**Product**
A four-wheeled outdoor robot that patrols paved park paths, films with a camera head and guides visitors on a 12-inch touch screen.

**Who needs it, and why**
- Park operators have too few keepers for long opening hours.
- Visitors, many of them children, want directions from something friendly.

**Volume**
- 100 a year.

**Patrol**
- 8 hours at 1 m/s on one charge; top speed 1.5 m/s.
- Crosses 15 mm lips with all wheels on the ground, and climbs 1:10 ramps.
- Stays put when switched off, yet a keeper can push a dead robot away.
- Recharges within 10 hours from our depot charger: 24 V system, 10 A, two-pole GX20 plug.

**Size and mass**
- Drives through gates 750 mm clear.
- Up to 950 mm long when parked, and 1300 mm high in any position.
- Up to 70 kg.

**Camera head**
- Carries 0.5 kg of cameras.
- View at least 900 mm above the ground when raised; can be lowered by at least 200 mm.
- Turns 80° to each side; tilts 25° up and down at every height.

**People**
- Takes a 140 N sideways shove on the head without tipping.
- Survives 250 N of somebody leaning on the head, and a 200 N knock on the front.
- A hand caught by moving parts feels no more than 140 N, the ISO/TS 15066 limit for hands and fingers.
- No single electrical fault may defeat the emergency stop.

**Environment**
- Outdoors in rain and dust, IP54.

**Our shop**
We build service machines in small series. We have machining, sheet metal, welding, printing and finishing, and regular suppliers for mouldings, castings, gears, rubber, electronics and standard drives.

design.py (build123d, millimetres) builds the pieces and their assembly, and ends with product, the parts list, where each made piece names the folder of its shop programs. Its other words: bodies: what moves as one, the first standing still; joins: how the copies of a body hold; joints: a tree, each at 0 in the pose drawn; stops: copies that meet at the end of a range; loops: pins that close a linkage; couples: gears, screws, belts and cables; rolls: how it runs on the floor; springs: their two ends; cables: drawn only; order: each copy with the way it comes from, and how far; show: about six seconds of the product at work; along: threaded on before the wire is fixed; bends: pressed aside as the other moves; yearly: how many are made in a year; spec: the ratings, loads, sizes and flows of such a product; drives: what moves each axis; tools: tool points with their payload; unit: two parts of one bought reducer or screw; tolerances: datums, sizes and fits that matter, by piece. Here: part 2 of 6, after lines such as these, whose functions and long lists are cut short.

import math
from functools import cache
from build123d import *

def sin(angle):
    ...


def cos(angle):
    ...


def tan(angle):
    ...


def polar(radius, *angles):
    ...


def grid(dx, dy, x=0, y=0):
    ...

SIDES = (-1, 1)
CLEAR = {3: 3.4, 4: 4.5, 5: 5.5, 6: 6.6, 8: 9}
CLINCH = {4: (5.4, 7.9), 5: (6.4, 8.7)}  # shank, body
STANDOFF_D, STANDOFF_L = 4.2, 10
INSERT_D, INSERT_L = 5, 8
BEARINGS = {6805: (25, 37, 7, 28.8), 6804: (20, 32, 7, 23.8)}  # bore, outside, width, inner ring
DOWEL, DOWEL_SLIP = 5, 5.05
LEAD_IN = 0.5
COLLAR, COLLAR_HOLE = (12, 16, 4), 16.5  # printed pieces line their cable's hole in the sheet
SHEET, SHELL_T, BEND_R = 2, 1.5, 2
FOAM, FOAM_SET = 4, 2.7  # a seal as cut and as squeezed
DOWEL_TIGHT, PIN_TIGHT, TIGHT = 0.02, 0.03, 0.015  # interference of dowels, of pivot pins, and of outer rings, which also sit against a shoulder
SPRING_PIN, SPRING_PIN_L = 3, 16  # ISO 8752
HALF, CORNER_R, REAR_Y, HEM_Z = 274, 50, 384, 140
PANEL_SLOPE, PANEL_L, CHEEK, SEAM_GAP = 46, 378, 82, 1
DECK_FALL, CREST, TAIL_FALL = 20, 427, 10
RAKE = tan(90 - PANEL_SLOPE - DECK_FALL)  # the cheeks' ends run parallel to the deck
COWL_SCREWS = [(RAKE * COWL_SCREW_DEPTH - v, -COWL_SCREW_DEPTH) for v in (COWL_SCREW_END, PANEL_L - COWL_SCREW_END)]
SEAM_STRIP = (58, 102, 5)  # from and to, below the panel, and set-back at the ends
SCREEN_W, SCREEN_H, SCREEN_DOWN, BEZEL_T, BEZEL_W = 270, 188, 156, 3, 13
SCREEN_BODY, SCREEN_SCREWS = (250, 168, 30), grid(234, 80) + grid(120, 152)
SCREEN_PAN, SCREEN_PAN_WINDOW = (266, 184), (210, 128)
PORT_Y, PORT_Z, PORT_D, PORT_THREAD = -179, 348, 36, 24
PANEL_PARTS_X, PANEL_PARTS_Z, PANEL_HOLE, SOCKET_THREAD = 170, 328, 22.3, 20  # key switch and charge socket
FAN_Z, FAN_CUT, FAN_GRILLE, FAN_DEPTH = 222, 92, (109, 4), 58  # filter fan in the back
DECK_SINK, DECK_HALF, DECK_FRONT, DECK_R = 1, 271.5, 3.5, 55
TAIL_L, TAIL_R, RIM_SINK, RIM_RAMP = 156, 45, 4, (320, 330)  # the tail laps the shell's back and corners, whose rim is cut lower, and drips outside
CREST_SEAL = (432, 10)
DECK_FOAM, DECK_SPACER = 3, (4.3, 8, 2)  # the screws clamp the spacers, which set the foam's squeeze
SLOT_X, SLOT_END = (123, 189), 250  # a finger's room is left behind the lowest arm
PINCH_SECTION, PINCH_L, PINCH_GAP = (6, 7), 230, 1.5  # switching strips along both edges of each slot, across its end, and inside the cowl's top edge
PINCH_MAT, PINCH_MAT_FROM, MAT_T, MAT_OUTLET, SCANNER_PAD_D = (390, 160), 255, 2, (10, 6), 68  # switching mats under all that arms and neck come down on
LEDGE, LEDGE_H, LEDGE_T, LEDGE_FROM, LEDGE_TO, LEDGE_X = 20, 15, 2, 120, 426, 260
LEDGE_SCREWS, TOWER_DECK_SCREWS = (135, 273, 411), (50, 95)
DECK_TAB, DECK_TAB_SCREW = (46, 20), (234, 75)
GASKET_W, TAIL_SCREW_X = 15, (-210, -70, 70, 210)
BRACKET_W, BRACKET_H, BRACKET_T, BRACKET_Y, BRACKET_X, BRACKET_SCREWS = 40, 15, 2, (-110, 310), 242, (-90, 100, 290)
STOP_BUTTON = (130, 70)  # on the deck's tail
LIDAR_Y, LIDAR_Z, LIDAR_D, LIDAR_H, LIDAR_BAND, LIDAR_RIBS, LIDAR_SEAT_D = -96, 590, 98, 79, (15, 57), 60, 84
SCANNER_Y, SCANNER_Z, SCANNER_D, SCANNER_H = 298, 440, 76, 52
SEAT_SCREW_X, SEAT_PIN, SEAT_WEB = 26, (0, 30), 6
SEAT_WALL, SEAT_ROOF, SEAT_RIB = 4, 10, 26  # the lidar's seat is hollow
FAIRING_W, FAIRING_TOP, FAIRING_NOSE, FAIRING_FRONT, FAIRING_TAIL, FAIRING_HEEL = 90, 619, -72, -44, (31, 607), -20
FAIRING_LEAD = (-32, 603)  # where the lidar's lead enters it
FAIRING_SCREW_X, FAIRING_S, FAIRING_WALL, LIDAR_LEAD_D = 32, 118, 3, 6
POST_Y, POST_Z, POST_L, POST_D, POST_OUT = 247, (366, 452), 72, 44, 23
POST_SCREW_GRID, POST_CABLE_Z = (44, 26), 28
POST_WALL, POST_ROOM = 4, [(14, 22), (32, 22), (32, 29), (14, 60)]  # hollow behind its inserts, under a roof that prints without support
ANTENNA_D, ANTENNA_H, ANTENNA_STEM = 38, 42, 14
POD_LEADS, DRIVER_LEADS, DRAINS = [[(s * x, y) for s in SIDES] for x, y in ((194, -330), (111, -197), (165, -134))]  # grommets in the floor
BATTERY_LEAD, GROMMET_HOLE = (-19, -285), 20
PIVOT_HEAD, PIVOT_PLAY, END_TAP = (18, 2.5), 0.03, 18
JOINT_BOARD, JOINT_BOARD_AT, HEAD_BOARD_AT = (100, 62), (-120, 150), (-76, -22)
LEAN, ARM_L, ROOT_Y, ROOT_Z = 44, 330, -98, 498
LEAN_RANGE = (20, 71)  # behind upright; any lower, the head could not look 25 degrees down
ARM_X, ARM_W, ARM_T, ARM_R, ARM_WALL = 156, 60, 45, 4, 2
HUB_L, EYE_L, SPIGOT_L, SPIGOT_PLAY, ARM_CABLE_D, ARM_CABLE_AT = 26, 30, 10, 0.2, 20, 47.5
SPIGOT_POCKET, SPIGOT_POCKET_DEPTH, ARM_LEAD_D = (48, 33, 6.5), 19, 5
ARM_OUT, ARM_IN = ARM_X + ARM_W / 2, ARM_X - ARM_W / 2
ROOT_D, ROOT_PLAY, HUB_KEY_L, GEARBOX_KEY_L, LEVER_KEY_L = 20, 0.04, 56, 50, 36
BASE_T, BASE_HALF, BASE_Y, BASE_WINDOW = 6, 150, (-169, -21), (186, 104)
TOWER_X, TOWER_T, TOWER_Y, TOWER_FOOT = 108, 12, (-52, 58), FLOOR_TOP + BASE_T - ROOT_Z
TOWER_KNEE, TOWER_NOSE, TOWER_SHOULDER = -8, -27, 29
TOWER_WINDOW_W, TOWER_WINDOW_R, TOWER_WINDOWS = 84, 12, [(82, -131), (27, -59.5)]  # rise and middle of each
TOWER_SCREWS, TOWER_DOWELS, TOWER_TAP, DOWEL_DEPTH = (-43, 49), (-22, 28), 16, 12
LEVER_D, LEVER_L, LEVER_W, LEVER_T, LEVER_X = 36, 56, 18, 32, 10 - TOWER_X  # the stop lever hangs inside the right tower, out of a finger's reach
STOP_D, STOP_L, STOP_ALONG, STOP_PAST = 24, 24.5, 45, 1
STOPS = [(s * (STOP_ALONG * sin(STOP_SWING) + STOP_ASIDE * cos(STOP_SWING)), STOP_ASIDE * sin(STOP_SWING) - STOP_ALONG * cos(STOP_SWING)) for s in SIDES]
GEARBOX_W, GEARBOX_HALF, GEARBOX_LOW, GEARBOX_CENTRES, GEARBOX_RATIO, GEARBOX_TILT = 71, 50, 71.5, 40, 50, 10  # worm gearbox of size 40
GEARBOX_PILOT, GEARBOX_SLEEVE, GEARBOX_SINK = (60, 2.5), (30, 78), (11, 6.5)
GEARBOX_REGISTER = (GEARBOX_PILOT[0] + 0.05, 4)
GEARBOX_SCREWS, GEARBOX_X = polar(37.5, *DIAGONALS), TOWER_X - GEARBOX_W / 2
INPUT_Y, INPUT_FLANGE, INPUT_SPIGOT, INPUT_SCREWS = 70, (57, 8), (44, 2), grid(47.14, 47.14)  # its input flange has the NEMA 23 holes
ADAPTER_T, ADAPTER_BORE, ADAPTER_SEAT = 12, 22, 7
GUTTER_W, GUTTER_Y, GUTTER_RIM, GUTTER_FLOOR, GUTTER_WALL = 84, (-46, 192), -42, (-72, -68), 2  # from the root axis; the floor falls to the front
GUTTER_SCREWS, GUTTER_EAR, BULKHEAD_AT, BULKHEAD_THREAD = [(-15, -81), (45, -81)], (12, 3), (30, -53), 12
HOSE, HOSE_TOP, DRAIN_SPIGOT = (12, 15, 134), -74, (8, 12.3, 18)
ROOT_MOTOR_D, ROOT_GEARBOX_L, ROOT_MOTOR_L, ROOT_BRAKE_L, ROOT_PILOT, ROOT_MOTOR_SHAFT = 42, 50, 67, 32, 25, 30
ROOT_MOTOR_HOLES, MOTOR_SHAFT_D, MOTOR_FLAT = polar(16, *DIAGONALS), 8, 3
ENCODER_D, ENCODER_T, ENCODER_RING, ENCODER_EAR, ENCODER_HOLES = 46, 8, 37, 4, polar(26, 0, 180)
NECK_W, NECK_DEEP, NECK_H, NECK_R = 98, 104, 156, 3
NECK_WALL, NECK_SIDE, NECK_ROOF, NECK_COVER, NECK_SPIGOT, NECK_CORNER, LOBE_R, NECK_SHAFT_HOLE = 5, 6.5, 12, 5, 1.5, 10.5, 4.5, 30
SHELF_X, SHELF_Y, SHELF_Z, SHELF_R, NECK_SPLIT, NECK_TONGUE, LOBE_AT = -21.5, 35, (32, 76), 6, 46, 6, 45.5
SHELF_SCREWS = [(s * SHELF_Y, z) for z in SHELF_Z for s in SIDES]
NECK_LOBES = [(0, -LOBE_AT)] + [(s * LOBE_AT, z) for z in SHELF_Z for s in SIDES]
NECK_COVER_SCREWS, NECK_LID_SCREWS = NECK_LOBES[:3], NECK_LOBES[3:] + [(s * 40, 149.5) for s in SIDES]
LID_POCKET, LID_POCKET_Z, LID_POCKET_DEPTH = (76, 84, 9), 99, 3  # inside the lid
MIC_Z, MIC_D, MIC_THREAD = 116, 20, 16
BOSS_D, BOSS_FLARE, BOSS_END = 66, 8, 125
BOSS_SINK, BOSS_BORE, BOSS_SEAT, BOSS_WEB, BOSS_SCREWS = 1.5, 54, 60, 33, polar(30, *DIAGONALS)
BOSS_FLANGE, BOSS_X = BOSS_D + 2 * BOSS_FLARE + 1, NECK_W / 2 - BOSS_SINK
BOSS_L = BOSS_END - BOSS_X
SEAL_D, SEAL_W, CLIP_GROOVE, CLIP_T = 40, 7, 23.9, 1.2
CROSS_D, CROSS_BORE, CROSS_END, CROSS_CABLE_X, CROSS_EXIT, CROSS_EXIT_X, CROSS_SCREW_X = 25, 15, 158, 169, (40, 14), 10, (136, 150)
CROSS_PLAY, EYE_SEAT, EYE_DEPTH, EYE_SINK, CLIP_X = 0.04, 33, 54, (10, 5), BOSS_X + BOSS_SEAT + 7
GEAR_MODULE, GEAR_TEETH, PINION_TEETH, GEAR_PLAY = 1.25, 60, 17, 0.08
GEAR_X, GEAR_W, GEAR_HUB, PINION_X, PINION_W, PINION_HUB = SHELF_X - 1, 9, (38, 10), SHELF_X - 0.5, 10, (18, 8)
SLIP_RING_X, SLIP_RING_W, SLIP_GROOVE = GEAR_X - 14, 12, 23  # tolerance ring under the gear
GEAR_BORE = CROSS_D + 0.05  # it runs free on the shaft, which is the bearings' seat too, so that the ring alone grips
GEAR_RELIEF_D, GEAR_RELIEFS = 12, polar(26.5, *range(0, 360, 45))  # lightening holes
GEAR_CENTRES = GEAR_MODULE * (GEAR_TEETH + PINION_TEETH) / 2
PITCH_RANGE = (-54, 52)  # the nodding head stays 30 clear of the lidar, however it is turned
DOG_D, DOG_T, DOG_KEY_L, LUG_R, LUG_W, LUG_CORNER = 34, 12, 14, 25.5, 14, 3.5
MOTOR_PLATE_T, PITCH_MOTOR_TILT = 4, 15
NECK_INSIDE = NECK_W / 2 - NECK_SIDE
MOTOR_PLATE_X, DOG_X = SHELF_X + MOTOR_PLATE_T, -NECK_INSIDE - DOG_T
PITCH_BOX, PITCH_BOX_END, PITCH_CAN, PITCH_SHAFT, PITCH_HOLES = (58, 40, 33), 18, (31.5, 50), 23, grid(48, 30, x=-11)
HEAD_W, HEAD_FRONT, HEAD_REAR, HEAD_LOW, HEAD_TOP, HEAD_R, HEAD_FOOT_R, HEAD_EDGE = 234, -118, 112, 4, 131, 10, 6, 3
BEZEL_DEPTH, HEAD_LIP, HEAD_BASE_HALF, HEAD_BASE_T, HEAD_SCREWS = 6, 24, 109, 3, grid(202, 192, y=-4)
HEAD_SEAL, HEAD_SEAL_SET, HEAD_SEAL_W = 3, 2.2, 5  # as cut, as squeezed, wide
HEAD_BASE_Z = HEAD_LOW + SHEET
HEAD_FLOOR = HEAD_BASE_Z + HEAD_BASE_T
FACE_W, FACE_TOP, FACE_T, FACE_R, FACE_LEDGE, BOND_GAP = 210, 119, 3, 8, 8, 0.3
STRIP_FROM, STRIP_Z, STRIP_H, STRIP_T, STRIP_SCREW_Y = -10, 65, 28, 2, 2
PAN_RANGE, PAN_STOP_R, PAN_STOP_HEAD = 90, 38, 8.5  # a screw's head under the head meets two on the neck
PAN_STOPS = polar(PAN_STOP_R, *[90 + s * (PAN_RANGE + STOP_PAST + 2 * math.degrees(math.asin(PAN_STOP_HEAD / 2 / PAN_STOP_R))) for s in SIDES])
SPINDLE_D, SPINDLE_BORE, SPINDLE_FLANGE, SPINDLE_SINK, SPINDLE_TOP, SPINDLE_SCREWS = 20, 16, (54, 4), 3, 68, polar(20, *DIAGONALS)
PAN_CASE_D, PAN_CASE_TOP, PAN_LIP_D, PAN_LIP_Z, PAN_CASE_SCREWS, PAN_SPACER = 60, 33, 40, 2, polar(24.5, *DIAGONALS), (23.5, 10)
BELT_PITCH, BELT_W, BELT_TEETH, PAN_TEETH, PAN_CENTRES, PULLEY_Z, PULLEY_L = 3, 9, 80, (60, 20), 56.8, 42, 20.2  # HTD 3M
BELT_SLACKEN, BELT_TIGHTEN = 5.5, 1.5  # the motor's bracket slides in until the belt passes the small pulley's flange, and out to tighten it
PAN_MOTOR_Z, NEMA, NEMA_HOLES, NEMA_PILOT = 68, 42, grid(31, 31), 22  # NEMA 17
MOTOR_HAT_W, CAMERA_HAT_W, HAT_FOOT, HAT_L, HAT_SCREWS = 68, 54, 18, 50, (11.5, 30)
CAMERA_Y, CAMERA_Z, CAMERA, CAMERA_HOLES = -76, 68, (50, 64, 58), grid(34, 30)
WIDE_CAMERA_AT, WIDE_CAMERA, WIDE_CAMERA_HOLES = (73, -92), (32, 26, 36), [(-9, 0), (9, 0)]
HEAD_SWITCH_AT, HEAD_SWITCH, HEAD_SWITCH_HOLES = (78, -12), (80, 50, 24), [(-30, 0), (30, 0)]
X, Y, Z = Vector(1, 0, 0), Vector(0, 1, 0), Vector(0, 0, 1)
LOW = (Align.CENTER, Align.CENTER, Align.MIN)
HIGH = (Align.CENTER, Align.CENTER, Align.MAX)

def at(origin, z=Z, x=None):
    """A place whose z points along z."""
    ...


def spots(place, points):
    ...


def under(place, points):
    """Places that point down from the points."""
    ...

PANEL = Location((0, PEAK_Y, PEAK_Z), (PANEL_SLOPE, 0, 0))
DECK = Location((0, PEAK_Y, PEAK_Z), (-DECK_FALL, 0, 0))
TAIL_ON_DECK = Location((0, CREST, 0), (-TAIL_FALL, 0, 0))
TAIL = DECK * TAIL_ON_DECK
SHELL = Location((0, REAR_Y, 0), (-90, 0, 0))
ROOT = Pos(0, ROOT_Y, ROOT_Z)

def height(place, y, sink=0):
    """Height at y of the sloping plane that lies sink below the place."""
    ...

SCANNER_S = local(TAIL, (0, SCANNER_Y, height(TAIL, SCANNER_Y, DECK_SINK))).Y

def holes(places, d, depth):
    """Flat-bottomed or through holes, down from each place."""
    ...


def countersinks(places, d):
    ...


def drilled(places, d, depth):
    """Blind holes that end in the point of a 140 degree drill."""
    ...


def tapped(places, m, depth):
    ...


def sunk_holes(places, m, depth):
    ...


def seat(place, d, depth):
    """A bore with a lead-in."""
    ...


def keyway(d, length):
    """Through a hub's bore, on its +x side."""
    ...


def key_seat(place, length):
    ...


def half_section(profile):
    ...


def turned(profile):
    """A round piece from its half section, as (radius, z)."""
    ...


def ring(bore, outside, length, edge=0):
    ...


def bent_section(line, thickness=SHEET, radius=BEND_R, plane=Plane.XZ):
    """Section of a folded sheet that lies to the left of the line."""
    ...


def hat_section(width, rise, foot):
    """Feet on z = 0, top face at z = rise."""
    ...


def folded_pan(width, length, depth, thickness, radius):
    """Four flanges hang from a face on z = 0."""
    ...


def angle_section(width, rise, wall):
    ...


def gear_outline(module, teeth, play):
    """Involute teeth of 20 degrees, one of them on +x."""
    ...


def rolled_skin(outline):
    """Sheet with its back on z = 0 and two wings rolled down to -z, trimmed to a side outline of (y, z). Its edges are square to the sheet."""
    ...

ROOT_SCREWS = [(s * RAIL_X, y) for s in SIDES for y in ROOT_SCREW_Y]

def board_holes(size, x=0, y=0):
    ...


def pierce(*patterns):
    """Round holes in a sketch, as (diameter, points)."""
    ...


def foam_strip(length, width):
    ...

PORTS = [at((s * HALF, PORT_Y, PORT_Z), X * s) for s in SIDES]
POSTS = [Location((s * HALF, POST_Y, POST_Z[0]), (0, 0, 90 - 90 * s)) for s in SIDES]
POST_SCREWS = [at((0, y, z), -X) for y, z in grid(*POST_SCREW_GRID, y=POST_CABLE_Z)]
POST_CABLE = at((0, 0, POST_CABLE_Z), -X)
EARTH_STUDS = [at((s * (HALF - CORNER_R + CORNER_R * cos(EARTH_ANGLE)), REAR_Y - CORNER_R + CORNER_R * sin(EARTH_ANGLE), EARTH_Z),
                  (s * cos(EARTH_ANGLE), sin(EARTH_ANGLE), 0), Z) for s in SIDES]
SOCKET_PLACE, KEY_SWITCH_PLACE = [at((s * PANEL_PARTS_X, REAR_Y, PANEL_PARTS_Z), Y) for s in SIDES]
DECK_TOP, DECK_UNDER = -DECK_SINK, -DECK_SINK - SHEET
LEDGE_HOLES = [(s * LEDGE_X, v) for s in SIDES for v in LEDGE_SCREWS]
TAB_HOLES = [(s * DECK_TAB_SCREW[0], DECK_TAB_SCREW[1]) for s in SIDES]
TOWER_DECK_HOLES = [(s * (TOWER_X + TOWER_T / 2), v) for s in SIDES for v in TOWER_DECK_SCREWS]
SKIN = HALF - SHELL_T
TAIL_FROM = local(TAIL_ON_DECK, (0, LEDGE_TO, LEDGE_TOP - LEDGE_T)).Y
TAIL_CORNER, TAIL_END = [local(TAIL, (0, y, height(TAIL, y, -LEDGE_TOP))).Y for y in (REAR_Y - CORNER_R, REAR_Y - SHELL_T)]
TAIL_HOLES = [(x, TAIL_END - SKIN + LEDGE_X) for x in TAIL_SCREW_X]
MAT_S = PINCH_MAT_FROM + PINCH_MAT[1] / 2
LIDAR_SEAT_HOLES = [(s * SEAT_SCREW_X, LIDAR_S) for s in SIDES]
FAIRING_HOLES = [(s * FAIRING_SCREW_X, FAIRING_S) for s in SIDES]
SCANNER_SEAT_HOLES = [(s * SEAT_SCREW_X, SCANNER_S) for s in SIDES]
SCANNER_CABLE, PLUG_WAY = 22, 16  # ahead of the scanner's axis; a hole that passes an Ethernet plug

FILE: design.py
@cache
def make_side_shell():
    seam = CHEEK + SEAM_GAP
    top, low = [(PANEL * Pos(0, RAKE * seam - v, -seam)).position for v in (0, PANEL_L)]
    outline = [(top.Y, top.Z), (low.Y, low.Z), (low.Y + (low.Z - HEM_Z) / tan(DECK_FALL), HEM_Z), (REAR_Y + 1, HEM_Z),
               *[(y, height(TAIL, y, sink)) for y, sink in ((REAR_Y + 1, RIM_SINK), (RIM_RAMP[1], RIM_SINK), (RIM_RAMP[0], 0), (TAIL.position.Y, 0))]]
    back = SHELL.inverse()
    with BuildPart() as shell:
        add(rolled_skin([(-z, y - REAR_Y) for y, z in outline]))
        holes([back * p for p in PORTS], PORT_THREAD + 0.4, SHELL_T)
        holes([back * post * p * Pos(0, 0, SHELL_T) for post in POSTS for p in POST_SCREWS], CLEAR[4], SHELL_T)
        holes([back * post * POST_CABLE * Pos(0, 0, SHELL_T) for post in POSTS], COLLAR_HOLE, SHELL_T)
        holes([back * p for p in EARTH_STUDS], CLEAR[5], 2 * SHELL_T)
        holes([back * KEY_SWITCH_PLACE], PANEL_HOLE, SHELL_T)
        holes([back * SOCKET_PLACE], SOCKET_THREAD + 0.4, SHELL_T)
        with BuildSketch():
            with Locations((0, -FAN_Z)):
                RectangleRounded(FAN_CUT, FAN_CUT, 1)
        extrude(amount=-SHELL_T, mode=Mode.SUBTRACT)
    return shell.part


@cache
def make_seam_strip():  # backs the seam and takes the cowl's screws
    near, far, end = SEAM_STRIP
    with BuildPart() as strip:
        with BuildSketch() as flat:
            Polygon((RAKE * near - end, -near), (RAKE * near - PANEL_L + end, -near), (RAKE * far - PANEL_L + end, -far), (RAKE * far - end, -far), align=None)
            fillet(flat.vertices(), 3)
            pierce((CLINCH[4][0], COWL_SCREWS))
        extrude(amount=SHELL_T)
    return strip.part


@cache
def make_deck_tab():  # on the seam strip; carries the deck's corner beside the arm
    length, width = DECK_TAB
    with BuildPart() as tab:
        with BuildSketch() as flat:
            Rectangle(length, width, align=(Align.MIN, Align.CENTER))
            fillet(flat.vertices().group_by(Axis.X)[-1], 6)
            pierce((CLINCH[4][0], [(HALF - 2 * SHELL_T - DECK_TAB_SCREW[0], 0)]))
        extrude(amount=SHEET)
    return tab.part


SHELL_BRACKET_HOLES = [at((HALF - SHELL_T - BRACKET_X, BRACKET_T, y - BRACKET_Y[0]), Y) for y in BRACKET_SCREWS]
DECK_LEDGE_HOLES = [at((HALF - SHELL_T - LEDGE_X, LEDGE_T, v - LEDGE_FROM), Y) for v in LEDGE_SCREWS]


@cache
def make_shell_bracket():
    with BuildPart() as bracket:
        extrude(angle_section(BRACKET_W, BRACKET_H, BRACKET_T), amount=BRACKET_Y[1] - BRACKET_Y[0], dir=Z)
        holes(SHELL_BRACKET_HOLES, CLEAR[6], BRACKET_T)
    return bracket.part


@cache
def make_deck_ledge():
    with BuildPart() as ledge:
        extrude(angle_section(LEDGE, LEDGE_H, LEDGE_T), amount=LEDGE_TO - LEDGE_FROM, dir=Z)
        holes(DECK_LEDGE_HOLES, CLINCH[4][0], LEDGE_T)
    return ledge.part


def tail_band(width, start):
    """A U that follows the shell's inside round the tail. Its inner edge is the ledge's."""
    with BuildSketch() as band:
        for inset, mode in ((LEDGE - width, Mode.ADD), (LEDGE, Mode.SUBTRACT)):
            with Locations(*[(s * (HALF - CORNER_R), TAIL_CORNER) for s in SIDES]):
                Ellipse(CORNER_R - SHELL_T - inset, TAIL_END - TAIL_CORNER - inset, mode=mode)
            with Locations((0, start)):
                for half, end in ((SKIN - inset, TAIL_CORNER), (HALF - CORNER_R, TAIL_END - inset)):
                    Rectangle(2 * half, end - start, align=(Align.CENTER, Align.MIN), mode=mode)
    return band.sketch


@cache
def make_tail_ledge():  # seam-welded to the shell and both deck ledges; outside the gaskets they are a gutter that spills over the rim at the back
    with BuildPart() as ledge:
        extrude(tail_band(LEDGE, TAIL_FROM), amount=-SHEET)
        holes(spots(Location(), TAIL_HOLES), CLINCH[4][0], SHEET)
    return ledge.part


@cache
def make_deck_gasket():
    with BuildPart() as strip:
        with BuildSketch():
            Rectangle(GASKET_W, LEDGE_TO - LEDGE_FROM)
            pierce((DECK_SPACER[1], [(0, v - (LEDGE_FROM + LEDGE_TO) / 2) for v in LEDGE_SCREWS]))
        extrude(amount=DECK_FOAM)
    return strip.part


@cache
def make_tail_gasket():  # its ends press on those of the deck gaskets
    with BuildPart() as gasket:
        extrude(tail_band(GASKET_W, TAIL_FROM - 1), amount=DECK_FOAM)
        holes(spots(Pos(0, 0, DECK_FOAM), TAIL_HOLES), DECK_SPACER[1], DECK_FOAM)
    return gasket.part


@cache
def make_crest_seal():  # inside the cowl's top edge; the deck's front edge presses into it. Its notches clear the cowl's switching strips
    with BuildPart() as seal:
        add(foam_strip(*CREST_SEAL))
        with Locations(*[(s * ARM_X, -CREST_SEAL[1] / 2, 0) for s in SIDES]):
            Box(ARM_W + 1, 2 * PINCH_SECTION[0] + 1, FOAM, align=LOW, mode=Mode.SUBTRACT)
    return seal.part


@cache
def make_deck():
    tail = TAIL_ON_DECK * Pos(0, 0, DECK_TOP)
    end, crest = (tail * Pos(0, TAIL_L, 0)).position, CREST - DECK_SINK * tan(TAIL_FALL / 2)
    with BuildPart() as deck:
        extrude(bent_section([(end.Y, end.Z), (crest, DECK_TOP), (DECK_FRONT, DECK_TOP)], plane=Plane.YZ), amount=DECK_HALF, both=True)
        for k, radius in ((0, DECK_R), (-1, TAIL_R)):
            fillet(deck.edges().filter_by(GeomType.LINE).filter_by(lambda e: abs(e.length - SHEET) < 0.01).group_by(Axis.Y)[k], radius)
        with BuildSketch(Plane.XY.offset(DECK_TOP)):  # slots for the arms, open to the front
            with Locations(*[(s * sum(SLOT_X) / 2, 0) for s in SIDES]):
                RectangleRounded(SLOT_X[1] - SLOT_X[0], 2 * SLOT_END, 5)
        extrude(amount=-SHEET, mode=Mode.SUBTRACT)
        top = Pos(0, 0, DECK_TOP)
        holes(spots(top, LEDGE_HOLES + TAB_HOLES + TOWER_DECK_HOLES + LIDAR_SEAT_HOLES + FAIRING_HOLES) + spots(tail, TAIL_HOLES + SCANNER_SEAT_HOLES), CLEAR[4], SHEET)
        holes(spots(top, [(0, FAIRING_S)]), GROMMET_HOLE, SHEET)
        holes(spots(top, [(0, MAT_S)]), MAT_OUTLET[0] + 0.5, SHEET)
        holes(spots(tail, [(0, SCANNER_S - SCANNER_CABLE / cos(DECK_FALL + TAIL_FALL))]), GROMMET_HOLE, SHEET)
        holes(spots(tail, [STOP_BUTTON]), PANEL_HOLE, SHEET)
    return deck.part


@cache
def make_screen_gasket():
    with BuildPart() as gasket:
        with BuildSketch():
            RectangleRounded(SCREEN_W - 2, SCREEN_H - 2, 4)
            RectangleRounded(SCREEN_BODY[0] + 1, SCREEN_BODY[1] + 1, 3, mode=Mode.SUBTRACT)
        extrude(amount=FOAM)
    return gasket.part


CLAMP_RISE = SCREEN_BODY[2] + SHEET - FOAM_SET - SHELL_T


@cache
def make_screen_clamp():  # its flanges stand on the cowl all round, right behind the gasket, and its screws pull close beside them
    with BuildPart() as clamp:
        folded_pan(*SCREEN_PAN, CLAMP_RISE, SHEET, BEND_R)
        with BuildSketch():
            RectangleRounded(*SCREEN_PAN_WINDOW, 10)
        extrude(amount=-SHEET, mode=Mode.SUBTRACT)
        holes(spots(Location(), SCREEN_SCREWS), CLEAR[4], SHEET)
    return clamp.part


def sensor_seat(diameter, rise, fall, cable=0):
    """A level top at z = 0 on a deck that lies rise below and falls by fall."""
    deck = Location((0, 0, -rise), (-fall, 0, 0))
    with BuildPart() as piece:
        Cylinder(diameter / 2, 2 * rise + diameter, align=HIGH)
        split(bisect_by=Plane(deck))
        holes([Pos(*SEAT_PIN)], DOWEL + 0.2, 7)
        holes([Location()], CLEAR[6], SEAT_WEB)
        holes([Pos(0, 0, -SEAT_WEB)], 19, 2 * rise)
        holes(under(deck, [(s * SEAT_SCREW_X, 0) for s in SIDES]), INSERT_D, INSERT_L + 2)
        if cable:
            holes([Pos(0, -cable, 0)], PLUG_WAY, 2 * rise)
    return piece.part


@cache
def make_lidar_seat():
    with BuildPart() as piece:
        add(sensor_seat(LIDAR_SEAT_D, LIDAR_Z - height(DECK, LIDAR_Y, DECK_SINK), DECK_FALL))
        with BuildSketch(Plane.XY.offset(-SEAT_ROOF)):
            Circle(LIDAR_SEAT_D / 2 - SEAT_WALL)
            Rectangle(LIDAR_SEAT_D, SEAT_RIB, mode=Mode.SUBTRACT)
        extrude(amount=-LIDAR_SEAT_D, mode=Mode.SUBTRACT)
    return piece.part


@cache
def make_scanner_seat():
    return sensor_seat(SCANNER_D, SCANNER_Z - height(TAIL, SCANNER_Y, DECK_SINK), DECK_FALL + TAIL_FALL, SCANNER_CABLE)


FAIRING_PORT = at((FAIRING_LEAD[0], FAIRING_FRONT, FAIRING_LEAD[1]), -Y)


@cache
def make_lidar_fairing():  # hides the lidar's lead
    back, wall = Pos(0, -LIDAR_Y, -LIDAR_Z), FAIRING_WALL
    deck = back * DECK * Pos(0, 0, DECK_TOP)
    (tail_y, tail_z), step = FAIRING_TAIL, LIDAR_Z - 1
    outline = [(FAIRING_NOSE, height(DECK, FAIRING_NOSE, DECK_SINK)), (FAIRING_HEEL, height(DECK, FAIRING_HEEL, DECK_SINK)), (tail_y, tail_z),
               (tail_y - 14, FAIRING_TOP), (FAIRING_FRONT, FAIRING_TOP), (FAIRING_FRONT, step), (FAIRING_NOSE, step)]
    room = [(FAIRING_FRONT + wall, height(DECK, FAIRING_FRONT + wall, 2)), (FAIRING_HEEL - wall - 2, height(DECK, FAIRING_HEEL - wall - 2, 2)), (tail_y - wall - 1, tail_z),
            (tail_y - 15, FAIRING_TOP - wall), (FAIRING_FRONT + wall, FAIRING_TOP - wall)]
    with BuildPart() as fairing:
        with BuildSketch(Plane.YZ) as side:
            Polygon(*[(y - LIDAR_Y, z - LIDAR_Z) for y, z in outline], align=None)
            fillet(side.vertices().sort_by(Axis.X)[-2:], 6)
        extrude(amount=FAIRING_W / 2, both=True)
        with BuildSketch(Plane.YZ):
            Polygon(*[(y - LIDAR_Y, z - LIDAR_Z) for y, z in room], align=None)
        extrude(amount=FAIRING_W / 2 - wall, both=True, mode=Mode.SUBTRACT)
        with Locations(*spots(deck, FAIRING_HOLES)):
            Box(22, 22, INSERT_L + 5, align=LOW)
        holes(under(deck, FAIRING_HOLES), INSERT_D, INSERT_L + 2)
        with Locations(*spots(deck, [(0, FAIRING_S)])):  # room for the grommet
            Box(2 * FAIRING_SCREW_X - 22, GROMMET_HOLE + 4, 3, align=LOW, mode=Mode.SUBTRACT)
        holes([Location()], LIDAR_SEAT_D + 1, 60)
        holes([back * FAIRING_PORT], PLUG_WAY, wall)
    return fairing.part


@cache
def make_antenna_post():  # its back lies on x = 0
    rise = POST_Z[1] - POST_Z[0]
    with BuildPart() as post:
        with BuildSketch(Plane.XZ):
            Polygon((0, 0), (24, 0), (36, 14), (36, 30), (6, rise - 3), (0, rise - 3), align=None)
        extrude(amount=POST_L / 2, both=True)
        fillet(post.edges().filter_by(lambda e: e.center().X > 1), 5)
        with Locations((POST_OUT, 0, 0)):
            add(turned([(0, 8), (4, 8), (POST_D / 2 - 4, 22), (POST_D / 2, 38), (POST_D / 2, rise - 2), (POST_D / 2 - 2, rise), (0, rise)]))
        with BuildSketch(Plane.XZ):
            Polygon(*POST_ROOM, align=None)
        extrude(amount=POST_L / 2 - POST_WALL, both=True, mode=Mode.SUBTRACT)
        holes([Pos(POST_OUT, 0, rise)], ANTENNA_STEM + 0.3, rise - POST_CABLE_Z)
        holes([POST_CABLE], COLLAR[0], POST_OUT)
        with Locations(POST_CABLE):
            add(ring(*COLLAR))
        holes(POST_SCREWS, INSERT_D, INSERT_L + 2)
    return post.part


# ==== Arm root drive
BASE_SCREWS = [(s * (TOWER_X + TOWER_T / 2), ROOT_Y + y) for s in SIDES for y in TOWER_SCREWS]
BASE_DOWELS = [(s * (TOWER_X + TOWER_T / 2), ROOT_Y + y) for s in SIDES for y in TOWER_DOWELS]
GEARBOX_HOLES = [tuple((Rot(-GEARBOX_TILT, 0, 0) * Pos(0, y, z)).position)[1:] for y, z in GEARBOX_SCREWS]
TOWER_TOPS = [ROOT.inverse() * DECK * Pos(TOWER_T / 2, v, DECK_UNDER) for v in TOWER_DECK_SCREWS]
HUB_KEYS = [(at((s * ARM_X, 0, -ROOT_D / 2), -Z), HUB_KEY_L) for s in SIDES]  # in the hubs' round ends, which the weld's heat doesn't soften
ROOT_KEYS = [(Pos(x, 0, ROOT_D / 2), length) for x, length in ((GEARBOX_X, GEARBOX_KEY_L), (LEVER_X + LEVER_KEY_L / 2, LEVER_KEY_L))]


@cache
def make_root_base():
    with BuildPart() as base:
        with BuildSketch():
            with Locations((0, sum(BASE_Y) / 2)):
                RectangleRounded(2 * BASE_HALF, BASE_Y[1] - BASE_Y[0], 8)
                RectangleRounded(*BASE_WINDOW, 15, mode=Mode.SUBTRACT)
            pierce((CLEAR[5], ROOT_SCREWS), (DOWEL - DOWEL_TIGHT, BASE_DOWELS))
        extrude(amount=BASE_T)
        sunk_holes(under(Location(), BASE_SCREWS), 6, BASE_T)
    return base.part


TOWER_FOOT_SCREWS, TOWER_FOOT_DOWELS = [under(Pos(TOWER_T / 2, 0, TOWER_FOOT), [(0, y) for y in ys]) for ys in (TOWER_SCREWS, TOWER_DOWELS)]


def tower_outline():
    front, rear = TOWER_Y
    top = [(y, height(DECK, ROOT_Y + y, -DECK_UNDER) - ROOT_Z) for y in (rear, TOWER_NOSE)]
    with BuildSketch(Plane.YZ) as outline:
        Polygon((front, TOWER_FOOT), (rear, TOWER_FOOT), *top, (front, TOWER_KNEE), align=None)
        fillet(outline.vertices(), 3)
        for rise, middle in TOWER_WINDOWS:
            with Locations(((front + rear) / 2, middle)):
                RectangleRounded(TOWER_WINDOW_W, rise, TOWER_WINDOW_R, mode=Mode.SUBTRACT)
    return outline.sketch


TOWER_OUTSIDE = at((TOWER_T, 0, 0), X)


def tower():
    """As on the left: inner face on x = 0, root axis on x. A bearing 6804 sits in its outer face."""
    _, outside, width, _ = BEARINGS[6804]
    with BuildPart() as plate:
        extrude(tower_outline(), amount=TOWER_T, dir=X)
        seat(TOWER_OUTSIDE, outside - TIGHT, width)
        holes([TOWER_OUTSIDE], TOWER_SHOULDER, TOWER_T)
        holes(spots(TOWER_OUTSIDE, GUTTER_SCREWS), 4, TOWER_T)
        tapped(TOWER_FOOT_SCREWS, 6, TOWER_TAP)
        drilled(TOWER_FOOT_DOWELS, DOWEL_SLIP, DOWEL_DEPTH)
        tapped(TOWER_TOPS, 4, 10)
    return plate.part


@cache
def make_drive_tower():  # carries the gearbox
    with BuildPart() as piece:
        add(tower())
        holes([at((0, 0, 0), -X)], *GEARBOX_REGISTER)
        chamfer(piece.faces().sort_by(Axis.X)[0].edges().filter_by(GeomType.CIRCLE).sort_by(SortBy.RADIUS)[-1], LEAD_IN)
        holes(spots(TOWER_OUTSIDE, GEARBOX_HOLES), CLEAR[6], TOWER_T)
        holes(spots(TOWER_OUTSIDE, GEARBOX_HOLES), *GEARBOX_SINK)
    return piece.part


@cache
def make_encoder_tower():
    inner = at((0, 0, 0), X)
    with BuildPart() as piece:
        mirror(tower(), about=Plane.YZ)
        holes(spots(inner, STOPS), 10, TOWER_T)
        tapped(spots(inner, ENCODER_HOLES), 3, 6)
    return piece.part


ROOT_STEP = ARM_IN - 0.5


@cache
def make_root_shaft():
    with BuildPart() as shaft:
        Cylinder((ROOT_D - ROOT_PLAY) / 2, 2 * ARM_OUT, rotation=(0, 90, 0))
        chamfer(shaft.edges().filter_by(GeomType.CIRCLE), LEAD_IN)
        Cylinder(ROOT_D / 2, 2 * ROOT_STEP, rotation=(0, 90, 0))
        tapped([at((s * ARM_OUT, 0, 0), X * s) for s in SIDES], 8, END_TAP)
        for place, length in HUB_KEYS + ROOT_KEYS:
            key_seat(place, length)
    return shaft.part


ROOT_SPACER = (ROOT_D + 0.2, 23.5, ARM_IN - TOWER_X - TOWER_T)


@cache
def make_root_spacer():
    return ring(*ROOT_SPACER, 0.3)


LEVER_TURN = 180 + sum(LEAN_RANGE) / 2  # from the keyway: it hangs straight down in the middle of the arms' range
LEVER_SCREW = at((LEVER_D / 2, 0, LEVER_T / 2), X)


def lever_outline():
    with BuildSketch() as outline:
        Circle(LEVER_D / 2)
        RectangleRounded(LEVER_L, LEVER_W, 4, rotation=LEVER_TURN, align=(Align.MIN, Align.CENTER))
        fillet(outline.vertices().filter_by(lambda v: v.X < 0 and math.hypot(v.X, v.Y) < LEVER_D / 2 + 0.01), 6.5)
    return outline.sketch


@cache
def make_stop_lever():  # meets a sleeve a degree past each end of the arms' range, and takes what the torque limiter lets slip
    with BuildPart() as lever:
        extrude(lever_outline(), amount=LEVER_T)
        seat(Pos(0, 0, LEVER_T), ROOT_D, LEVER_T)
        keyway(ROOT_D, LEVER_T)
        holes([LEVER_SCREW], 5, LEVER_D / 2)
    return lever.part


def gutter_body(inset):
    """The outer wall leans at 45 degrees."""
    (front, rear), (low, high) = GUTTER_Y, GUTTER_FLOOR
    with BuildPart() as body:
        with BuildSketch(Plane.XZ.offset(inset)):
            Polygon((front + inset, low + inset), (rear - inset, high + inset), (rear - inset, GUTTER_RIM), (front + inset, GUTTER_RIM), align=None)
        extrude(amount=GUTTER_W, dir=-Y)
        split(bisect_by=Plane((0, -GUTTER_W, GUTTER_RIM), z_dir=Y + Z).offset(inset))
    return body.part

GUTTER_DRAIN = Pos(DRAINS[1][1] - ROOT_Y, TOWER_X + TOWER_T - DRAINS[1][0], GUTTER_FLOOR[0] + 1)


@cache
def make_left_gutter():  # catches the rain that passes the arm's slot; y = 0 on the tower, x rearward
    (ear, ear_t), (bore, spigot, length) = GUTTER_EAR, DRAIN_SPIGOT
    with BuildPart() as gutter:
        add(gutter_body(0))
        with BuildSketch(Plane.XZ):
            with Locations(*[(x, z + ear / 2) for x, z in GUTTER_SCREWS]):
                SlotCenterToCenter(ear, ear, rotation=90)
            pierce((CLEAR[4], GUTTER_SCREWS))
        extrude(amount=ear_t)
        add(gutter_body(GUTTER_WALL), mode=Mode.SUBTRACT)
        with Locations(GUTTER_DRAIN):
            Cylinder(spigot / 2, length, align=HIGH)
        holes([GUTTER_DRAIN * Pos(0, 0, GUTTER_WALL)], bore, length + GUTTER_WALL)
        holes([at((GUTTER_Y[1], -BULKHEAD_AT[0], BULKHEAD_AT[1]), X)], BULKHEAD_THREAD + 0.4, GUTTER_WALL)
    return gutter.part


@cache
def make_right_gutter():
    with BuildPart() as gutter:
        mirror(make_left_gutter(), about=Plane.XZ)
    return gutter.part


@cache
def make_motor_adapter():
    with BuildPart() as adapter:
        with BuildSketch():
            RectangleRounded(INPUT_FLANGE[0], INPUT_FLANGE[0], 3)
            pierce((CLEAR[5], INPUT_SCREWS), (CLEAR[4], ROOT_MOTOR_HOLES), (ADAPTER_BORE, [(0, 0)]))
        extrude(amount=ADAPTER_T)
        seat(Pos(0, 0, ADAPTER_T), ROOT_PILOT + 0.1, 3)
        holes([Rot(180, 0, 0)], INPUT_SPIGOT[0] + 0.1, INPUT_SPIGOT[1] + 0.5)
        holes(under(Location(), ROOT_MOTOR_HOLES), 8, ADAPTER_SEAT)
    return adapter.part


# ==== Arms: tube with a milled end TIG welded into each mouth; both ends are bored afterwards, in one fixture
ARM_TUBE_L = ARM_L - HUB_L - EYE_L
SPIGOT = (ARM_W - 2 * ARM_WALL - 2 * SPIGOT_PLAY, ARM_T - 2 * ARM_WALL - 2 * SPIGOT_PLAY, ARM_R - ARM_WALL)
ARM_CABLE_HOLE = at((0, ARM_T / 2, ARM_CABLE_AT - HUB_L), Y)  # under the deck


@cache
def make_arm_tube():
    with BuildPart() as tube:
        with BuildSketch():
            RectangleRounded(ARM_W, ARM_T, ARM_R)
            RectangleRounded(ARM_W - 2 * ARM_WALL, ARM_T - 2 * ARM_WALL, ARM_R - ARM_WALL, mode=Mode.SUBTRACT)
        extrude(amount=ARM_TUBE_L)
        holes([ARM_CABLE_HOLE], GROMMET_HOLE, 2 * ARM_WALL)
    return tube.part


def arm_end(length):
    """Round about x, with its spigot toward +z."""
    with BuildPart() as end:
        with BuildSketch(Plane.YZ):
            Circle(ARM_T / 2)
            Rectangle(ARM_T, length, align=(Align.CENTER, Align.MIN))
        extrude(amount=ARM_W / 2, both=True)
        fillet(end.edges().filter_by(lambda e: abs(e.center().X) > ARM_W / 2 - 0.01 and e.center().Z < length - 0.01), ARM_R)
        with BuildSketch(Plane.XY.offset(length)):
            RectangleRounded(*SPIGOT)
        extrude(amount=SPIGOT_L)
        with BuildSketch(Plane.XY.offset(length + SPIGOT_L)):
            RectangleRounded(*SPIGOT_POCKET)
        extrude(amount=-SPIGOT_POCKET_DEPTH, mode=Mode.SUBTRACT)
    return end.part


@cache
def make_arm_hub():
    with BuildPart() as hub:
        add(arm_end(HUB_L))
        for s in SIDES:
            seat(at((s * ARM_W / 2, 0, 0), X * s), ROOT_D, ARM_W / 2)
        with Locations(at((-ARM_W / 2, 0, 0), X, -Z)):
            keyway(ROOT_D, ARM_W)
    return hub.part


EYE_SCREWS = [at((x - ARM_X, -ARM_T / 2, 0), -Y) for x in CROSS_SCREW_X]  # from behind


@cache
def make_left_arm_eye():  # blind on its outer side; the cable leaves the shaft's open end and turns down the arm, so it is laid before the eye goes on
    mouth = at((-ARM_W / 2, 0, 0), -X)
    with BuildPart() as eye:
        add(arm_end(EYE_L))
        holes([mouth], CROSS_D - 0.5, EYE_DEPTH)
        seat(mouth, CROSS_D, EYE_SEAT)
        holes([Pos(CROSS_CABLE_X - ARM_X, 0, EYE_L + SPIGOT_L)], ARM_CABLE_D, EYE_L + SPIGOT_L)
        holes(EYE_SCREWS, CLEAR[5], ARM_T / 2)
        holes(EYE_SCREWS, *EYE_SINK)
    return eye.part


@cache
def make_right_arm_eye():
    with BuildPart() as eye:
        mirror(make_left_arm_eye(), about=Plane.YZ)
    return eye.part


CROSS_EXIT_SLOT = at((CROSS_D / 2, 0, CROSS_EXIT_X), X, Z)
CROSS_SCREW_HOLES = [at((0, CROSS_D / 2, s * x), Y) for s in SIDES for x in CROSS_SCREW_X]
CROSS_KEY = at((CROSS_D / 2, 0, DOG_X + DOG_T / 2 - LEAD_IN), X, Z)
SLIP_SEAT = (SLIP_RING_X - 0.1, SLIP_RING_X + SLIP_RING_W + 0.1)
CROSS_STEP = ARM_IN - 0.5


def cross_shaft_profile():
    r, end = CROSS_D / 2, (CROSS_D - CROSS_PLAY) / 2
    half = [(r, CLIP_X), (CLIP_GROOVE / 2, CLIP_X), (CLIP_GROOVE / 2, CLIP_X + CLIP_T + 0.1), (r, CLIP_X + CLIP_T + 0.1), (r, CROSS_STEP), (end, CROSS_STEP),
            (end, CROSS_END - 2), (end - 1, CROSS_END), (CROSS_BORE / 2, CROSS_END)]
    return half + [(a, -z) for a, z in half[::-1]]


@cache
def make_cross_shaft():  # along z; a cable comes in at each end, and both leave by the slot on +x
    with BuildPart() as shaft:
        revolve(half_section(cross_shaft_profile()), axis=Axis.Z)
        with Locations((0, 0, SLIP_SEAT[0])):
            add(ring(SLIP_GROOVE, 2 * CROSS_D, SLIP_SEAT[1] - SLIP_SEAT[0]), mode=Mode.SUBTRACT)
        with BuildSketch(Plane(CROSS_EXIT_SLOT)):
            SlotOverall(*CROSS_EXIT)
        extrude(amount=-CROSS_D / 2, mode=Mode.SUBTRACT)
        holes(CROSS_SCREW_HOLES, 5, CROSS_D / 2)
        key_seat(CROSS_KEY, DOG_KEY_L)
    return shaft.part


# ==== Neck
def neck_outline(inset=0, roof=0):
    with BuildSketch(Plane.YZ) as outline:
        Circle(NECK_DEEP / 2 - inset)
        Rectangle(NECK_DEEP - 2 * inset, NECK_H - roof, align=(Align.CENTER, Align.MIN))
    return outline.sketch


def neck_room(play=0, shelves=False):
    with BuildSketch(Plane.YZ) as room:
        Circle(NECK_DEEP / 2 - NECK_WALL - play)
        Rectangle(NECK_DEEP - 2 * (NECK_WALL + play), NECK_H - NECK_ROOF - play, align=(Align.CENTER, Align.MIN))
        pierce((2 * (LOBE_R + play), NECK_LOBES))
        if shelves:  # the motor plate lies on them
            with Locations(*[(s * NECK_DEEP / 2, z) for z in SHELF_Z for s in SIDES]):
                SlotCenterToCenter(NECK_DEEP - 2 * SHELF_Y, 2 * SHELF_R, mode=Mode.SUBTRACT)
        on_wall = room.vertices().filter_by(lambda v: abs(v.Y) > 0.01 and math.hypot(v.X, min(v.Y, 0)) > NECK_DEEP / 2 - NECK_WALL - play - 0.01)
        fillet(on_wall, NECK_CORNER - play)
    return room.sketch


def neck_side(side):
    """The register and holes for a boss."""
    outer = at((side * NECK_W / 2, 0, 0), X * side)
    holes([outer], BOSS_FLANGE, BOSS_SINK)
    holes([outer], NECK_SHAFT_HOLE, NECK_SIDE)
    holes(spots(outer, BOSS_SCREWS), CLEAR[3], NECK_SIDE)


def stop_window():
    """The dog's lug butts on its ends, a degree past the neck's range."""
    start, end = 270 - LEAN - PITCH_RANGE[1] - STOP_PAST, 270 - LEAN - PITCH_RANGE[0] + STOP_PAST
    reach = LUG_R + 0.8
    with BuildSketch(Plane.YZ) as window:
        Polygon((0, 0), *polar(2 * reach, start, (start + end) / 2, end), align=None)
        with Locations(Rot(0, 0, start), Rot(0, 0, end)):
            Rectangle(2 * reach, LUG_W, align=(Align.MIN, Align.CENTER))
        Circle(reach, mode=Mode.INTERSECT)
        Circle(DOG_D / 2 + 1)
        fillet(window.vertices().filter_by(lambda v: math.hypot(v.X, v.Y) > LUG_R and abs(v.Y) > 0.01), LUG_CORNER - 0.3)
    return window.sketch


NECK_JOINT = NECK_W / 2 - NECK_COVER
NECK_TOP = Pos(0, 0, NECK_H)


@cache
def make_neck_housing():  # open to the left
    with BuildPart() as housing:
        extrude(Pos(NECK_JOINT, 0, 0) * neck_outline(), amount=NECK_W - NECK_COVER, dir=-X)
        fillet(housing.edges().group_by(Axis.X)[0].filter_by(lambda e: e.center().Z < NECK_H - 0.01), NECK_R)
        extrude(Pos(SHELF_X, 0, 0) * neck_room(), amount=NECK_W, dir=X, mode=Mode.SUBTRACT)
        extrude(Pos(SHELF_X, 0, 0) * neck_room(shelves=True), amount=NECK_INSIDE + SHELF_X, dir=-X, mode=Mode.SUBTRACT)
        neck_side(-1)
        extrude(stop_window(), amount=NECK_W, dir=-X, mode=Mode.SUBTRACT)
        tapped(spots(at((NECK_JOINT, 0, 0), X), NECK_COVER_SCREWS + NECK_LID_SCREWS), 3, 8)
        tapped(spots(at((SHELF_X, 0, 0), X), SHELF_SCREWS), 4, 10)
        holes([NECK_TOP], SPINDLE_FLANGE[0], SPINDLE_SINK)
        holes([NECK_TOP], SPINDLE_BORE + 2, NECK_ROOF)
        holes(spots(NECK_TOP, SPINDLE_SCREWS), 4, NECK_ROOF)
        holes(spots(NECK_TOP, PAN_STOPS), 5, NECK_ROOF)
        holes([at((0, -NECK_DEEP / 2, MIC_Z), -Y)], MIC_THREAD, 3 * NECK_WALL)
    return housing.part


def neck_flank(seam, keep, screws):
    """The neck's left side, below or above the seam."""
    with BuildPart() as flank:
        extrude(Pos(NECK_JOINT, 0, 0) * neck_outline(), amount=NECK_COVER, dir=X)
        fillet(flank.edges().group_by(Axis.X)[-1].filter_by(lambda e: e.center().Z < NECK_H - 0.01), NECK_R)
        split(bisect_by=Plane.XY.offset(seam), keep=keep)
        sunk_holes(spots(at((NECK_W / 2, 0, 0), X), screws), 3, NECK_COVER)
    return flank.part


@cache
def make_neck_cover():  # carries the left boss; its spigot laps behind the lid
    with BuildPart() as cover:
        add(neck_flank(NECK_SPLIT, Keep.BOTTOM, NECK_COVER_SCREWS))
        extrude(Pos(NECK_JOINT, 0, 0) * neck_room(0.1), amount=NECK_SPIGOT, dir=-X)
        split(bisect_by=Plane.XY.offset(NECK_SPLIT + NECK_TONGUE), keep=Keep.BOTTOM)
        neck_side(1)
        holes(spots(at((NECK_W / 2, 0, 0), X), ENCODER_HOLES), 3, NECK_SIDE)
    return cover.part


def lid_pocket():
    with BuildSketch(Plane.YZ.offset(NECK_JOINT)) as pocket:
        with Locations((0, LID_POCKET_Z)):
            RectangleRounded(*LID_POCKET)
    return pocket.sketch


@cache
def make_neck_lid():  # the pitch motor and the plugs are reached through it
    with BuildPart() as lid:
        add(neck_flank(NECK_SPLIT + BOND_GAP, Keep.TOP, NECK_LID_SCREWS))
        extrude(lid_pocket(), amount=LID_POCKET_DEPTH, dir=X, mode=Mode.SUBTRACT)
    return lid.part


BOSS_FLANGE_T = BOSS_SINK + 0.3
SEAL_Z = BOSS_L - SEAL_W - 0.5


@cache
def make_neck_boss():  # carries a pitch bearing and its seal
    flange, r, bearing = (BOSS_FLANGE - 0.1) / 2, BOSS_D / 2, (BEARINGS[6805][1] - TIGHT) / 2
    with BuildPart() as boss:
        with BuildSketch(Plane.XZ) as section:
            Polygon((BOSS_BORE / 2, 0), (flange, 0), (flange, BOSS_FLANGE_T), (r, BOSS_FLANGE_T), (r, BOSS_L), (SEAL_D / 2 + LEAD_IN, BOSS_L), (SEAL_D / 2, BOSS_L - LEAD_IN),
                    (SEAL_D / 2, SEAL_Z), (bearing + LEAD_IN, SEAL_Z), (bearing, SEAL_Z - LEAD_IN), (bearing, BOSS_SEAT), (BOSS_WEB / 2, BOSS_SEAT),
                    (BOSS_WEB / 2, BOSS_SEAT - 4), (BOSS_BORE / 2, BOSS_SEAT - 4), align=None)
            fillet(section.vertices().sort_by_distance((r, BOSS_FLANGE_T, 0))[0], BOSS_FLARE)
            fillet(section.vertices().sort_by_distance((r, BOSS_L, 0))[0], NECK_R)
        revolve(axis=Axis.Z)
        tapped(under(Location(), BOSS_SCREWS), 3, 8)
    return boss.part


def spur_gear(teeth, width, hub, bore):
    with BuildPart() as gear:
        extrude(gear_outline(GEAR_MODULE, teeth, GEAR_PLAY), amount=width, dir=Z)
        with Locations((0, 0, width)):
            Cylinder(hub[0] / 2, hub[1], align=LOW)
        seat(Pos(0, 0, width + hub[1]), bore, width + hub[1])
        countersinks(under(Location(), [(0, 0)]), bore + 2 * LEAD_IN)
    return gear.part


GEAR_MESH = LEAN - 180  # where the pinion stands, from the gear's first tooth
PINION_TURN = 270 + (360 - (180 - GEAR_MESH * GEAR_TEETH) % 360) / PINION_TEETH  # a tooth stands in a gap of the gear
PINION_PIN = at((PINION_HUB[0] / 2, 0, PINION_W + PINION_HUB[1] / 2), X)
DOG_SCREW = at((LUG_R, 0, DOG_T / 2), X)


@cache
def make_pitch_gear():  # it slips on its tolerance ring before a shove on the head can strip the motor
    with BuildPart() as gear:
        add(spur_gear(GEAR_TEETH, GEAR_W, GEAR_HUB, GEAR_BORE))
        holes(under(Location(), GEAR_RELIEFS), GEAR_RELIEF_D, GEAR_W)
    return gear.part


@cache
def make_pitch_pinion():
    with BuildPart() as pinion:
        add(spur_gear(PINION_TEETH, PINION_W, PINION_HUB, MOTOR_SHAFT_D))
        holes([PINION_PIN], SPRING_PIN, PINION_HUB[0])
    return pinion.part


def dog_outline():
    with BuildSketch() as outline:
        Circle(DOG_D / 2)
        RectangleRounded(LUG_R, LUG_W, LUG_CORNER, align=(Align.MIN, Align.CENTER))
        fillet(outline.vertices().filter_by_position(Axis.X, DOG_D / 4, DOG_D / 2 - 0.1), LUG_CORNER - 0.3)
    return outline.sketch


@cache
def make_stop_dog():  # its key is a size under DIN 6885, to spare the wall of the hollow cross shaft
    with BuildPart() as dog:
        extrude(dog_outline(), amount=DOG_T)
        seat(Pos(0, 0, DOG_T), CROSS_D, DOG_T)
        keyway(CROSS_D, DOG_T)
        holes([DOG_SCREW], 5, LUG_R)
    return dog.part


PITCH_MOTOR = at((MOTOR_PLATE_X, 0, GEAR_CENTRES), -X, (0, -sin(PITCH_MOTOR_TILT), -cos(PITCH_MOTOR_TILT)))
PITCH_MOTOR_SCREWS = [(p.position.Y, p.position.Z) for p in spots(PITCH_MOTOR, PITCH_HOLES)]


@cache
def make_pitch_motor_plate():  # the play of its screws on the shelves sets the backlash
    half = [(SHELF_Y + 5, SHELF_Z[0] - 8), (SHELF_Y + 5, SHELF_Z[1] + 6), (SHELF_Y - 10, SHELF_Z[1] + 18)]
    with BuildPart() as plate:
        with BuildSketch() as flat:
            Polygon(*half, *[(-y, z) for y, z in half[::-1]], align=None)
            fillet(flat.vertices(), 5)
            pierce((CLEAR[4], SHELF_SCREWS), (14, [(0, GEAR_CENTRES)]))
        extrude(amount=MOTOR_PLATE_T)
        sunk_holes(under(Location(), PITCH_MOTOR_SCREWS), 4, MOTOR_PLATE_T)
    return plate.part


# ==== Head
SPINDLE_THREAD = (PULLEY_Z + PULLEY_L - 1, SPINDLE_TOP)
SPINDLE_RELIEF = (18.4, 2)
HEAD_STANDOFFS = board_holes(JOINT_BOARD[::-1], *HEAD_BOARD_AT)
WIDE_CAMERAS = [(s * WIDE_CAMERA_AT[0], WIDE_CAMERA_AT[1]) for s in SIDES]
WIDE_CAMERA_SCREWS = [(x + u, y + v) for x, y in WIDE_CAMERAS for u, v in WIDE_CAMERA_HOLES]
HEAD_SWITCH_SCREWS = [(HEAD_SWITCH_AT[0] + v, HEAD_SWITCH_AT[1] - u) for u, v in HEAD_SWITCH_HOLES]


def hat_screws(width, y=0):
    return grid(width + 2 * HAT_SCREWS[0], HAT_SCREWS[1], y=y)


MOTOR_HAT_SCREWS, CAMERA_HAT_SCREWS = hat_screws(MOTOR_HAT_W, PAN_CENTRES), hat_screws(CAMERA_HAT_W, CAMERA_Y)


def spindle_profile():
    r, flange, top, relief = SPINDLE_D / 2, SPINDLE_FLANGE[0] / 2 - 0.03, SPINDLE_FLANGE[1] - SPINDLE_SINK, SPINDLE_RELIEF[0] / 2
    start, end = SPINDLE_THREAD
    return [(SPINDLE_BORE / 2, -SPINDLE_SINK), (flange - LEAD_IN, -SPINDLE_SINK), (flange, LEAD_IN - SPINDLE_SINK), (flange, top), (PAN_SPACER[0] / 2, top),
            (PAN_SPACER[0] / 2, HEAD_FLOOR), (r, HEAD_FLOOR), (r, start - SPINDLE_RELIEF[1]), (relief, start - SPINDLE_RELIEF[1]), (relief, start), (r, start),
            (r, end - 0.8), (r - 0.8, end), (SPINDLE_BORE / 2, end)]


@cache
def make_pan_spindle():  # hollow for the cables; M20 x 1 at the top
    with BuildPart() as spindle:
        revolve(half_section(spindle_profile()), axis=Axis.Z)
        sunk_holes(spots(Pos(0, 0, SPINDLE_FLANGE[1] - SPINDLE_SINK), SPINDLE_SCREWS), 4, SPINDLE_FLANGE[1])
    return spindle.part


PAN_SHOULDER = (29, HEAD_FLOOR + BEARINGS[6804][2] + 0.1, PAN_CASE_TOP - BEARINGS[6804][2])  # bore, from, to


@cache
def make_pan_housing():  # its lip runs close over the spindle's flange, as a labyrinth
    r, lip, bore, (shoulder, low, high) = PAN_CASE_D / 2, PAN_LIP_D / 2, (BEARINGS[6804][1] - TIGHT) / 2, PAN_SHOULDER
    with BuildPart() as housing:
        revolve(half_section([(bore + LEAD_IN, PAN_LIP_Z), (lip - LEAD_IN, PAN_LIP_Z), (lip, PAN_LIP_Z + LEAD_IN), (lip, HEAD_FLOOR), (r, HEAD_FLOOR), (r, PAN_CASE_TOP),
                              (bore + LEAD_IN, PAN_CASE_TOP), (bore, PAN_CASE_TOP - LEAD_IN), (bore, high), (shoulder / 2, high), (shoulder / 2, low), (bore, low),
                              (bore, PAN_LIP_Z + LEAD_IN)]), axis=Axis.Z)
        tapped(under(Pos(0, 0, HEAD_FLOOR), PAN_CASE_SCREWS), 4, 9)
        tapped(spots(Pos(0, 0, PAN_CASE_TOP), ENCODER_HOLES), 3, 6)
    return housing.part


@cache
def make_pan_spacer():
    return ring(SPINDLE_D + 0.2, *PAN_SPACER, 0.2)


def head_outline(inset=0):
    with BuildSketch(Plane.XZ) as outline:
        with Locations((0, (HEAD_LOW + HEAD_TOP) / 2)):
            Rectangle(HEAD_W - 2 * inset, HEAD_TOP - HEAD_LOW - 2 * inset)
        fillet(outline.vertices().group_by(Axis.Y)[-1], HEAD_R - inset)
        fillet(outline.vertices().group_by(Axis.Y)[0], HEAD_FOOT_R - inset)
    return outline.sketch


BACK_RISE = 2 * HEAD_BASE_T + 2  # the back widens above its bend
BASE_FRONT = HEAD_FRONT + BEZEL_DEPTH + HEAD_SEAL_SET


def head_back():
    with BuildSketch(Plane.XZ) as back:
        add(Plane.XZ.to_local_coords(head_outline(SHEET + HEAD_SEAL_SET)))
        Rectangle(HEAD_W, 2 * (HEAD_BASE_Z + BACK_RISE), mode=Mode.SUBTRACT)
    return back.sketch


@cache
def make_head_base():  # its folded end is the head's back
    with BuildPart() as base:
        extrude(bent_section([(BASE_FRONT, 0), (HEAD_REAR, 0), (HEAD_REAR, BACK_RISE)], HEAD_BASE_T, HEAD_BASE_T, Plane.YZ), amount=HEAD_BASE_HALF, both=True)
        extrude(Pos(0, HEAD_REAR, -HEAD_BASE_Z) * head_back(), amount=HEAD_BASE_T, dir=-Y)
        with BuildSketch():
            with Locations(*[(x, y + (BELT_TIGHTEN - BELT_SLACKEN) / 2) for x, y in MOTOR_HAT_SCREWS]):
                SlotCenterToCenter(BELT_SLACKEN + BELT_TIGHTEN, CLEAR[4], rotation=90)  # to fit and tighten the belt; the bracket's feet cover them
        extrude(amount=HEAD_BASE_T, mode=Mode.SUBTRACT)
        for d, points in ((PAN_LIP_D + 0.3, [(0, 0)]), (STANDOFF_D, HEAD_STANDOFFS), (CLINCH[4][0], HEAD_SCREWS), (CLINCH[5][0], [(0, PAN_STOP_R)]),
                          (CLEAR[4], PAN_CASE_SCREWS + CAMERA_HAT_SCREWS + WIDE_CAMERA_SCREWS + HEAD_SWITCH_SCREWS)):
            holes(spots(Pos(0, 0, HEAD_BASE_T), points), d, HEAD_BASE_T)
    return base.part


@cache
def make_head_back_seal():  # round the edge of the head's back, under the hood
    with BuildPart() as seal:
        extrude(head_outline(SHEET + HEAD_SEAL_SET - HEAD_SEAL) - head_back(), amount=HEAD_SEAL_W, dir=-Y)
        Box(2 * HEAD_BASE_HALF, 2 * HEAD_SEAL_W, 2 * (HEAD_BASE_Z + BACK_RISE), mode=Mode.SUBTRACT)
    return seal.part


@cache
def make_head_front_seal():  # between the base's edge and the bezel
    with BuildPart() as seal:
        Box(HEAD_W - 2 * SHEET - 2, HEAD_SEAL, HEAD_SEAL_W, align=(Align.CENTER, Align.MAX, Align.MIN))
    return seal.part


def hat_bracket(width, rise, *patterns):
    with BuildPart() as bracket:
        extrude(hat_section(width, rise, HAT_FOOT), amount=HAT_L / 2, both=True)
        holes(spots(Pos(0, 0, SHEET), hat_screws(width)), CLINCH[4][0], SHEET)
        for d, points in patterns:
            holes(spots(Pos(0, 0, rise), points), d, SHEET)
    return bracket.part


CAMERA_FOOT = CAMERA_Z - CAMERA[2] / 2


@cache
def make_pan_motor_bracket():
    return hat_bracket(MOTOR_HAT_W, PAN_MOTOR_Z - HEAD_FLOOR, (CLEAR[3], NEMA_HOLES), (NEMA_PILOT + 0.4, [(0, 0)]))


@cache
def make_camera_bracket():
    return hat_bracket(CAMERA_HAT_W, CAMERA_FOOT - HEAD_FLOOR, (CLEAR[4], CAMERA_HOLES))


def face_outline(inset, low):
    with BuildSketch(Plane.XZ) as outline:
        with Locations((0, low)):
            Rectangle(FACE_W - 2 * inset, FACE_TOP - inset - low, align=(Align.CENTER, Align.MIN))
        fillet(outline.vertices().group_by(Axis.Y)[-1], max(FACE_R - inset, 2))
    return outline.sketch


def strip_outline(inset, end):
    with BuildSketch(Plane.YZ) as outline:
        with Locations((STRIP_FROM + inset, STRIP_Z)):
            Rectangle(end - STRIP_FROM - inset, STRIP_H - 2 * inset, align=(Align.MIN, Align.CENTER))
        fillet(outline.vertices().group_by(Axis.X)[0], STRIP_H / 2 - 2 - inset)
    return outline.sketch


LIGHT_BAR = (120, 38, 3)
LIGHT_LINK_Y, LIGHT_LINK_CLIPS = -70, (-90, 0, 90)  # the lead between the bars crosses under the roof, ahead of all that stands as high
LIGHT_BAR_Y = HEAD_REAR - HEAD_SEAL_W - 0.5 - LIGHT_BAR[0] / 2
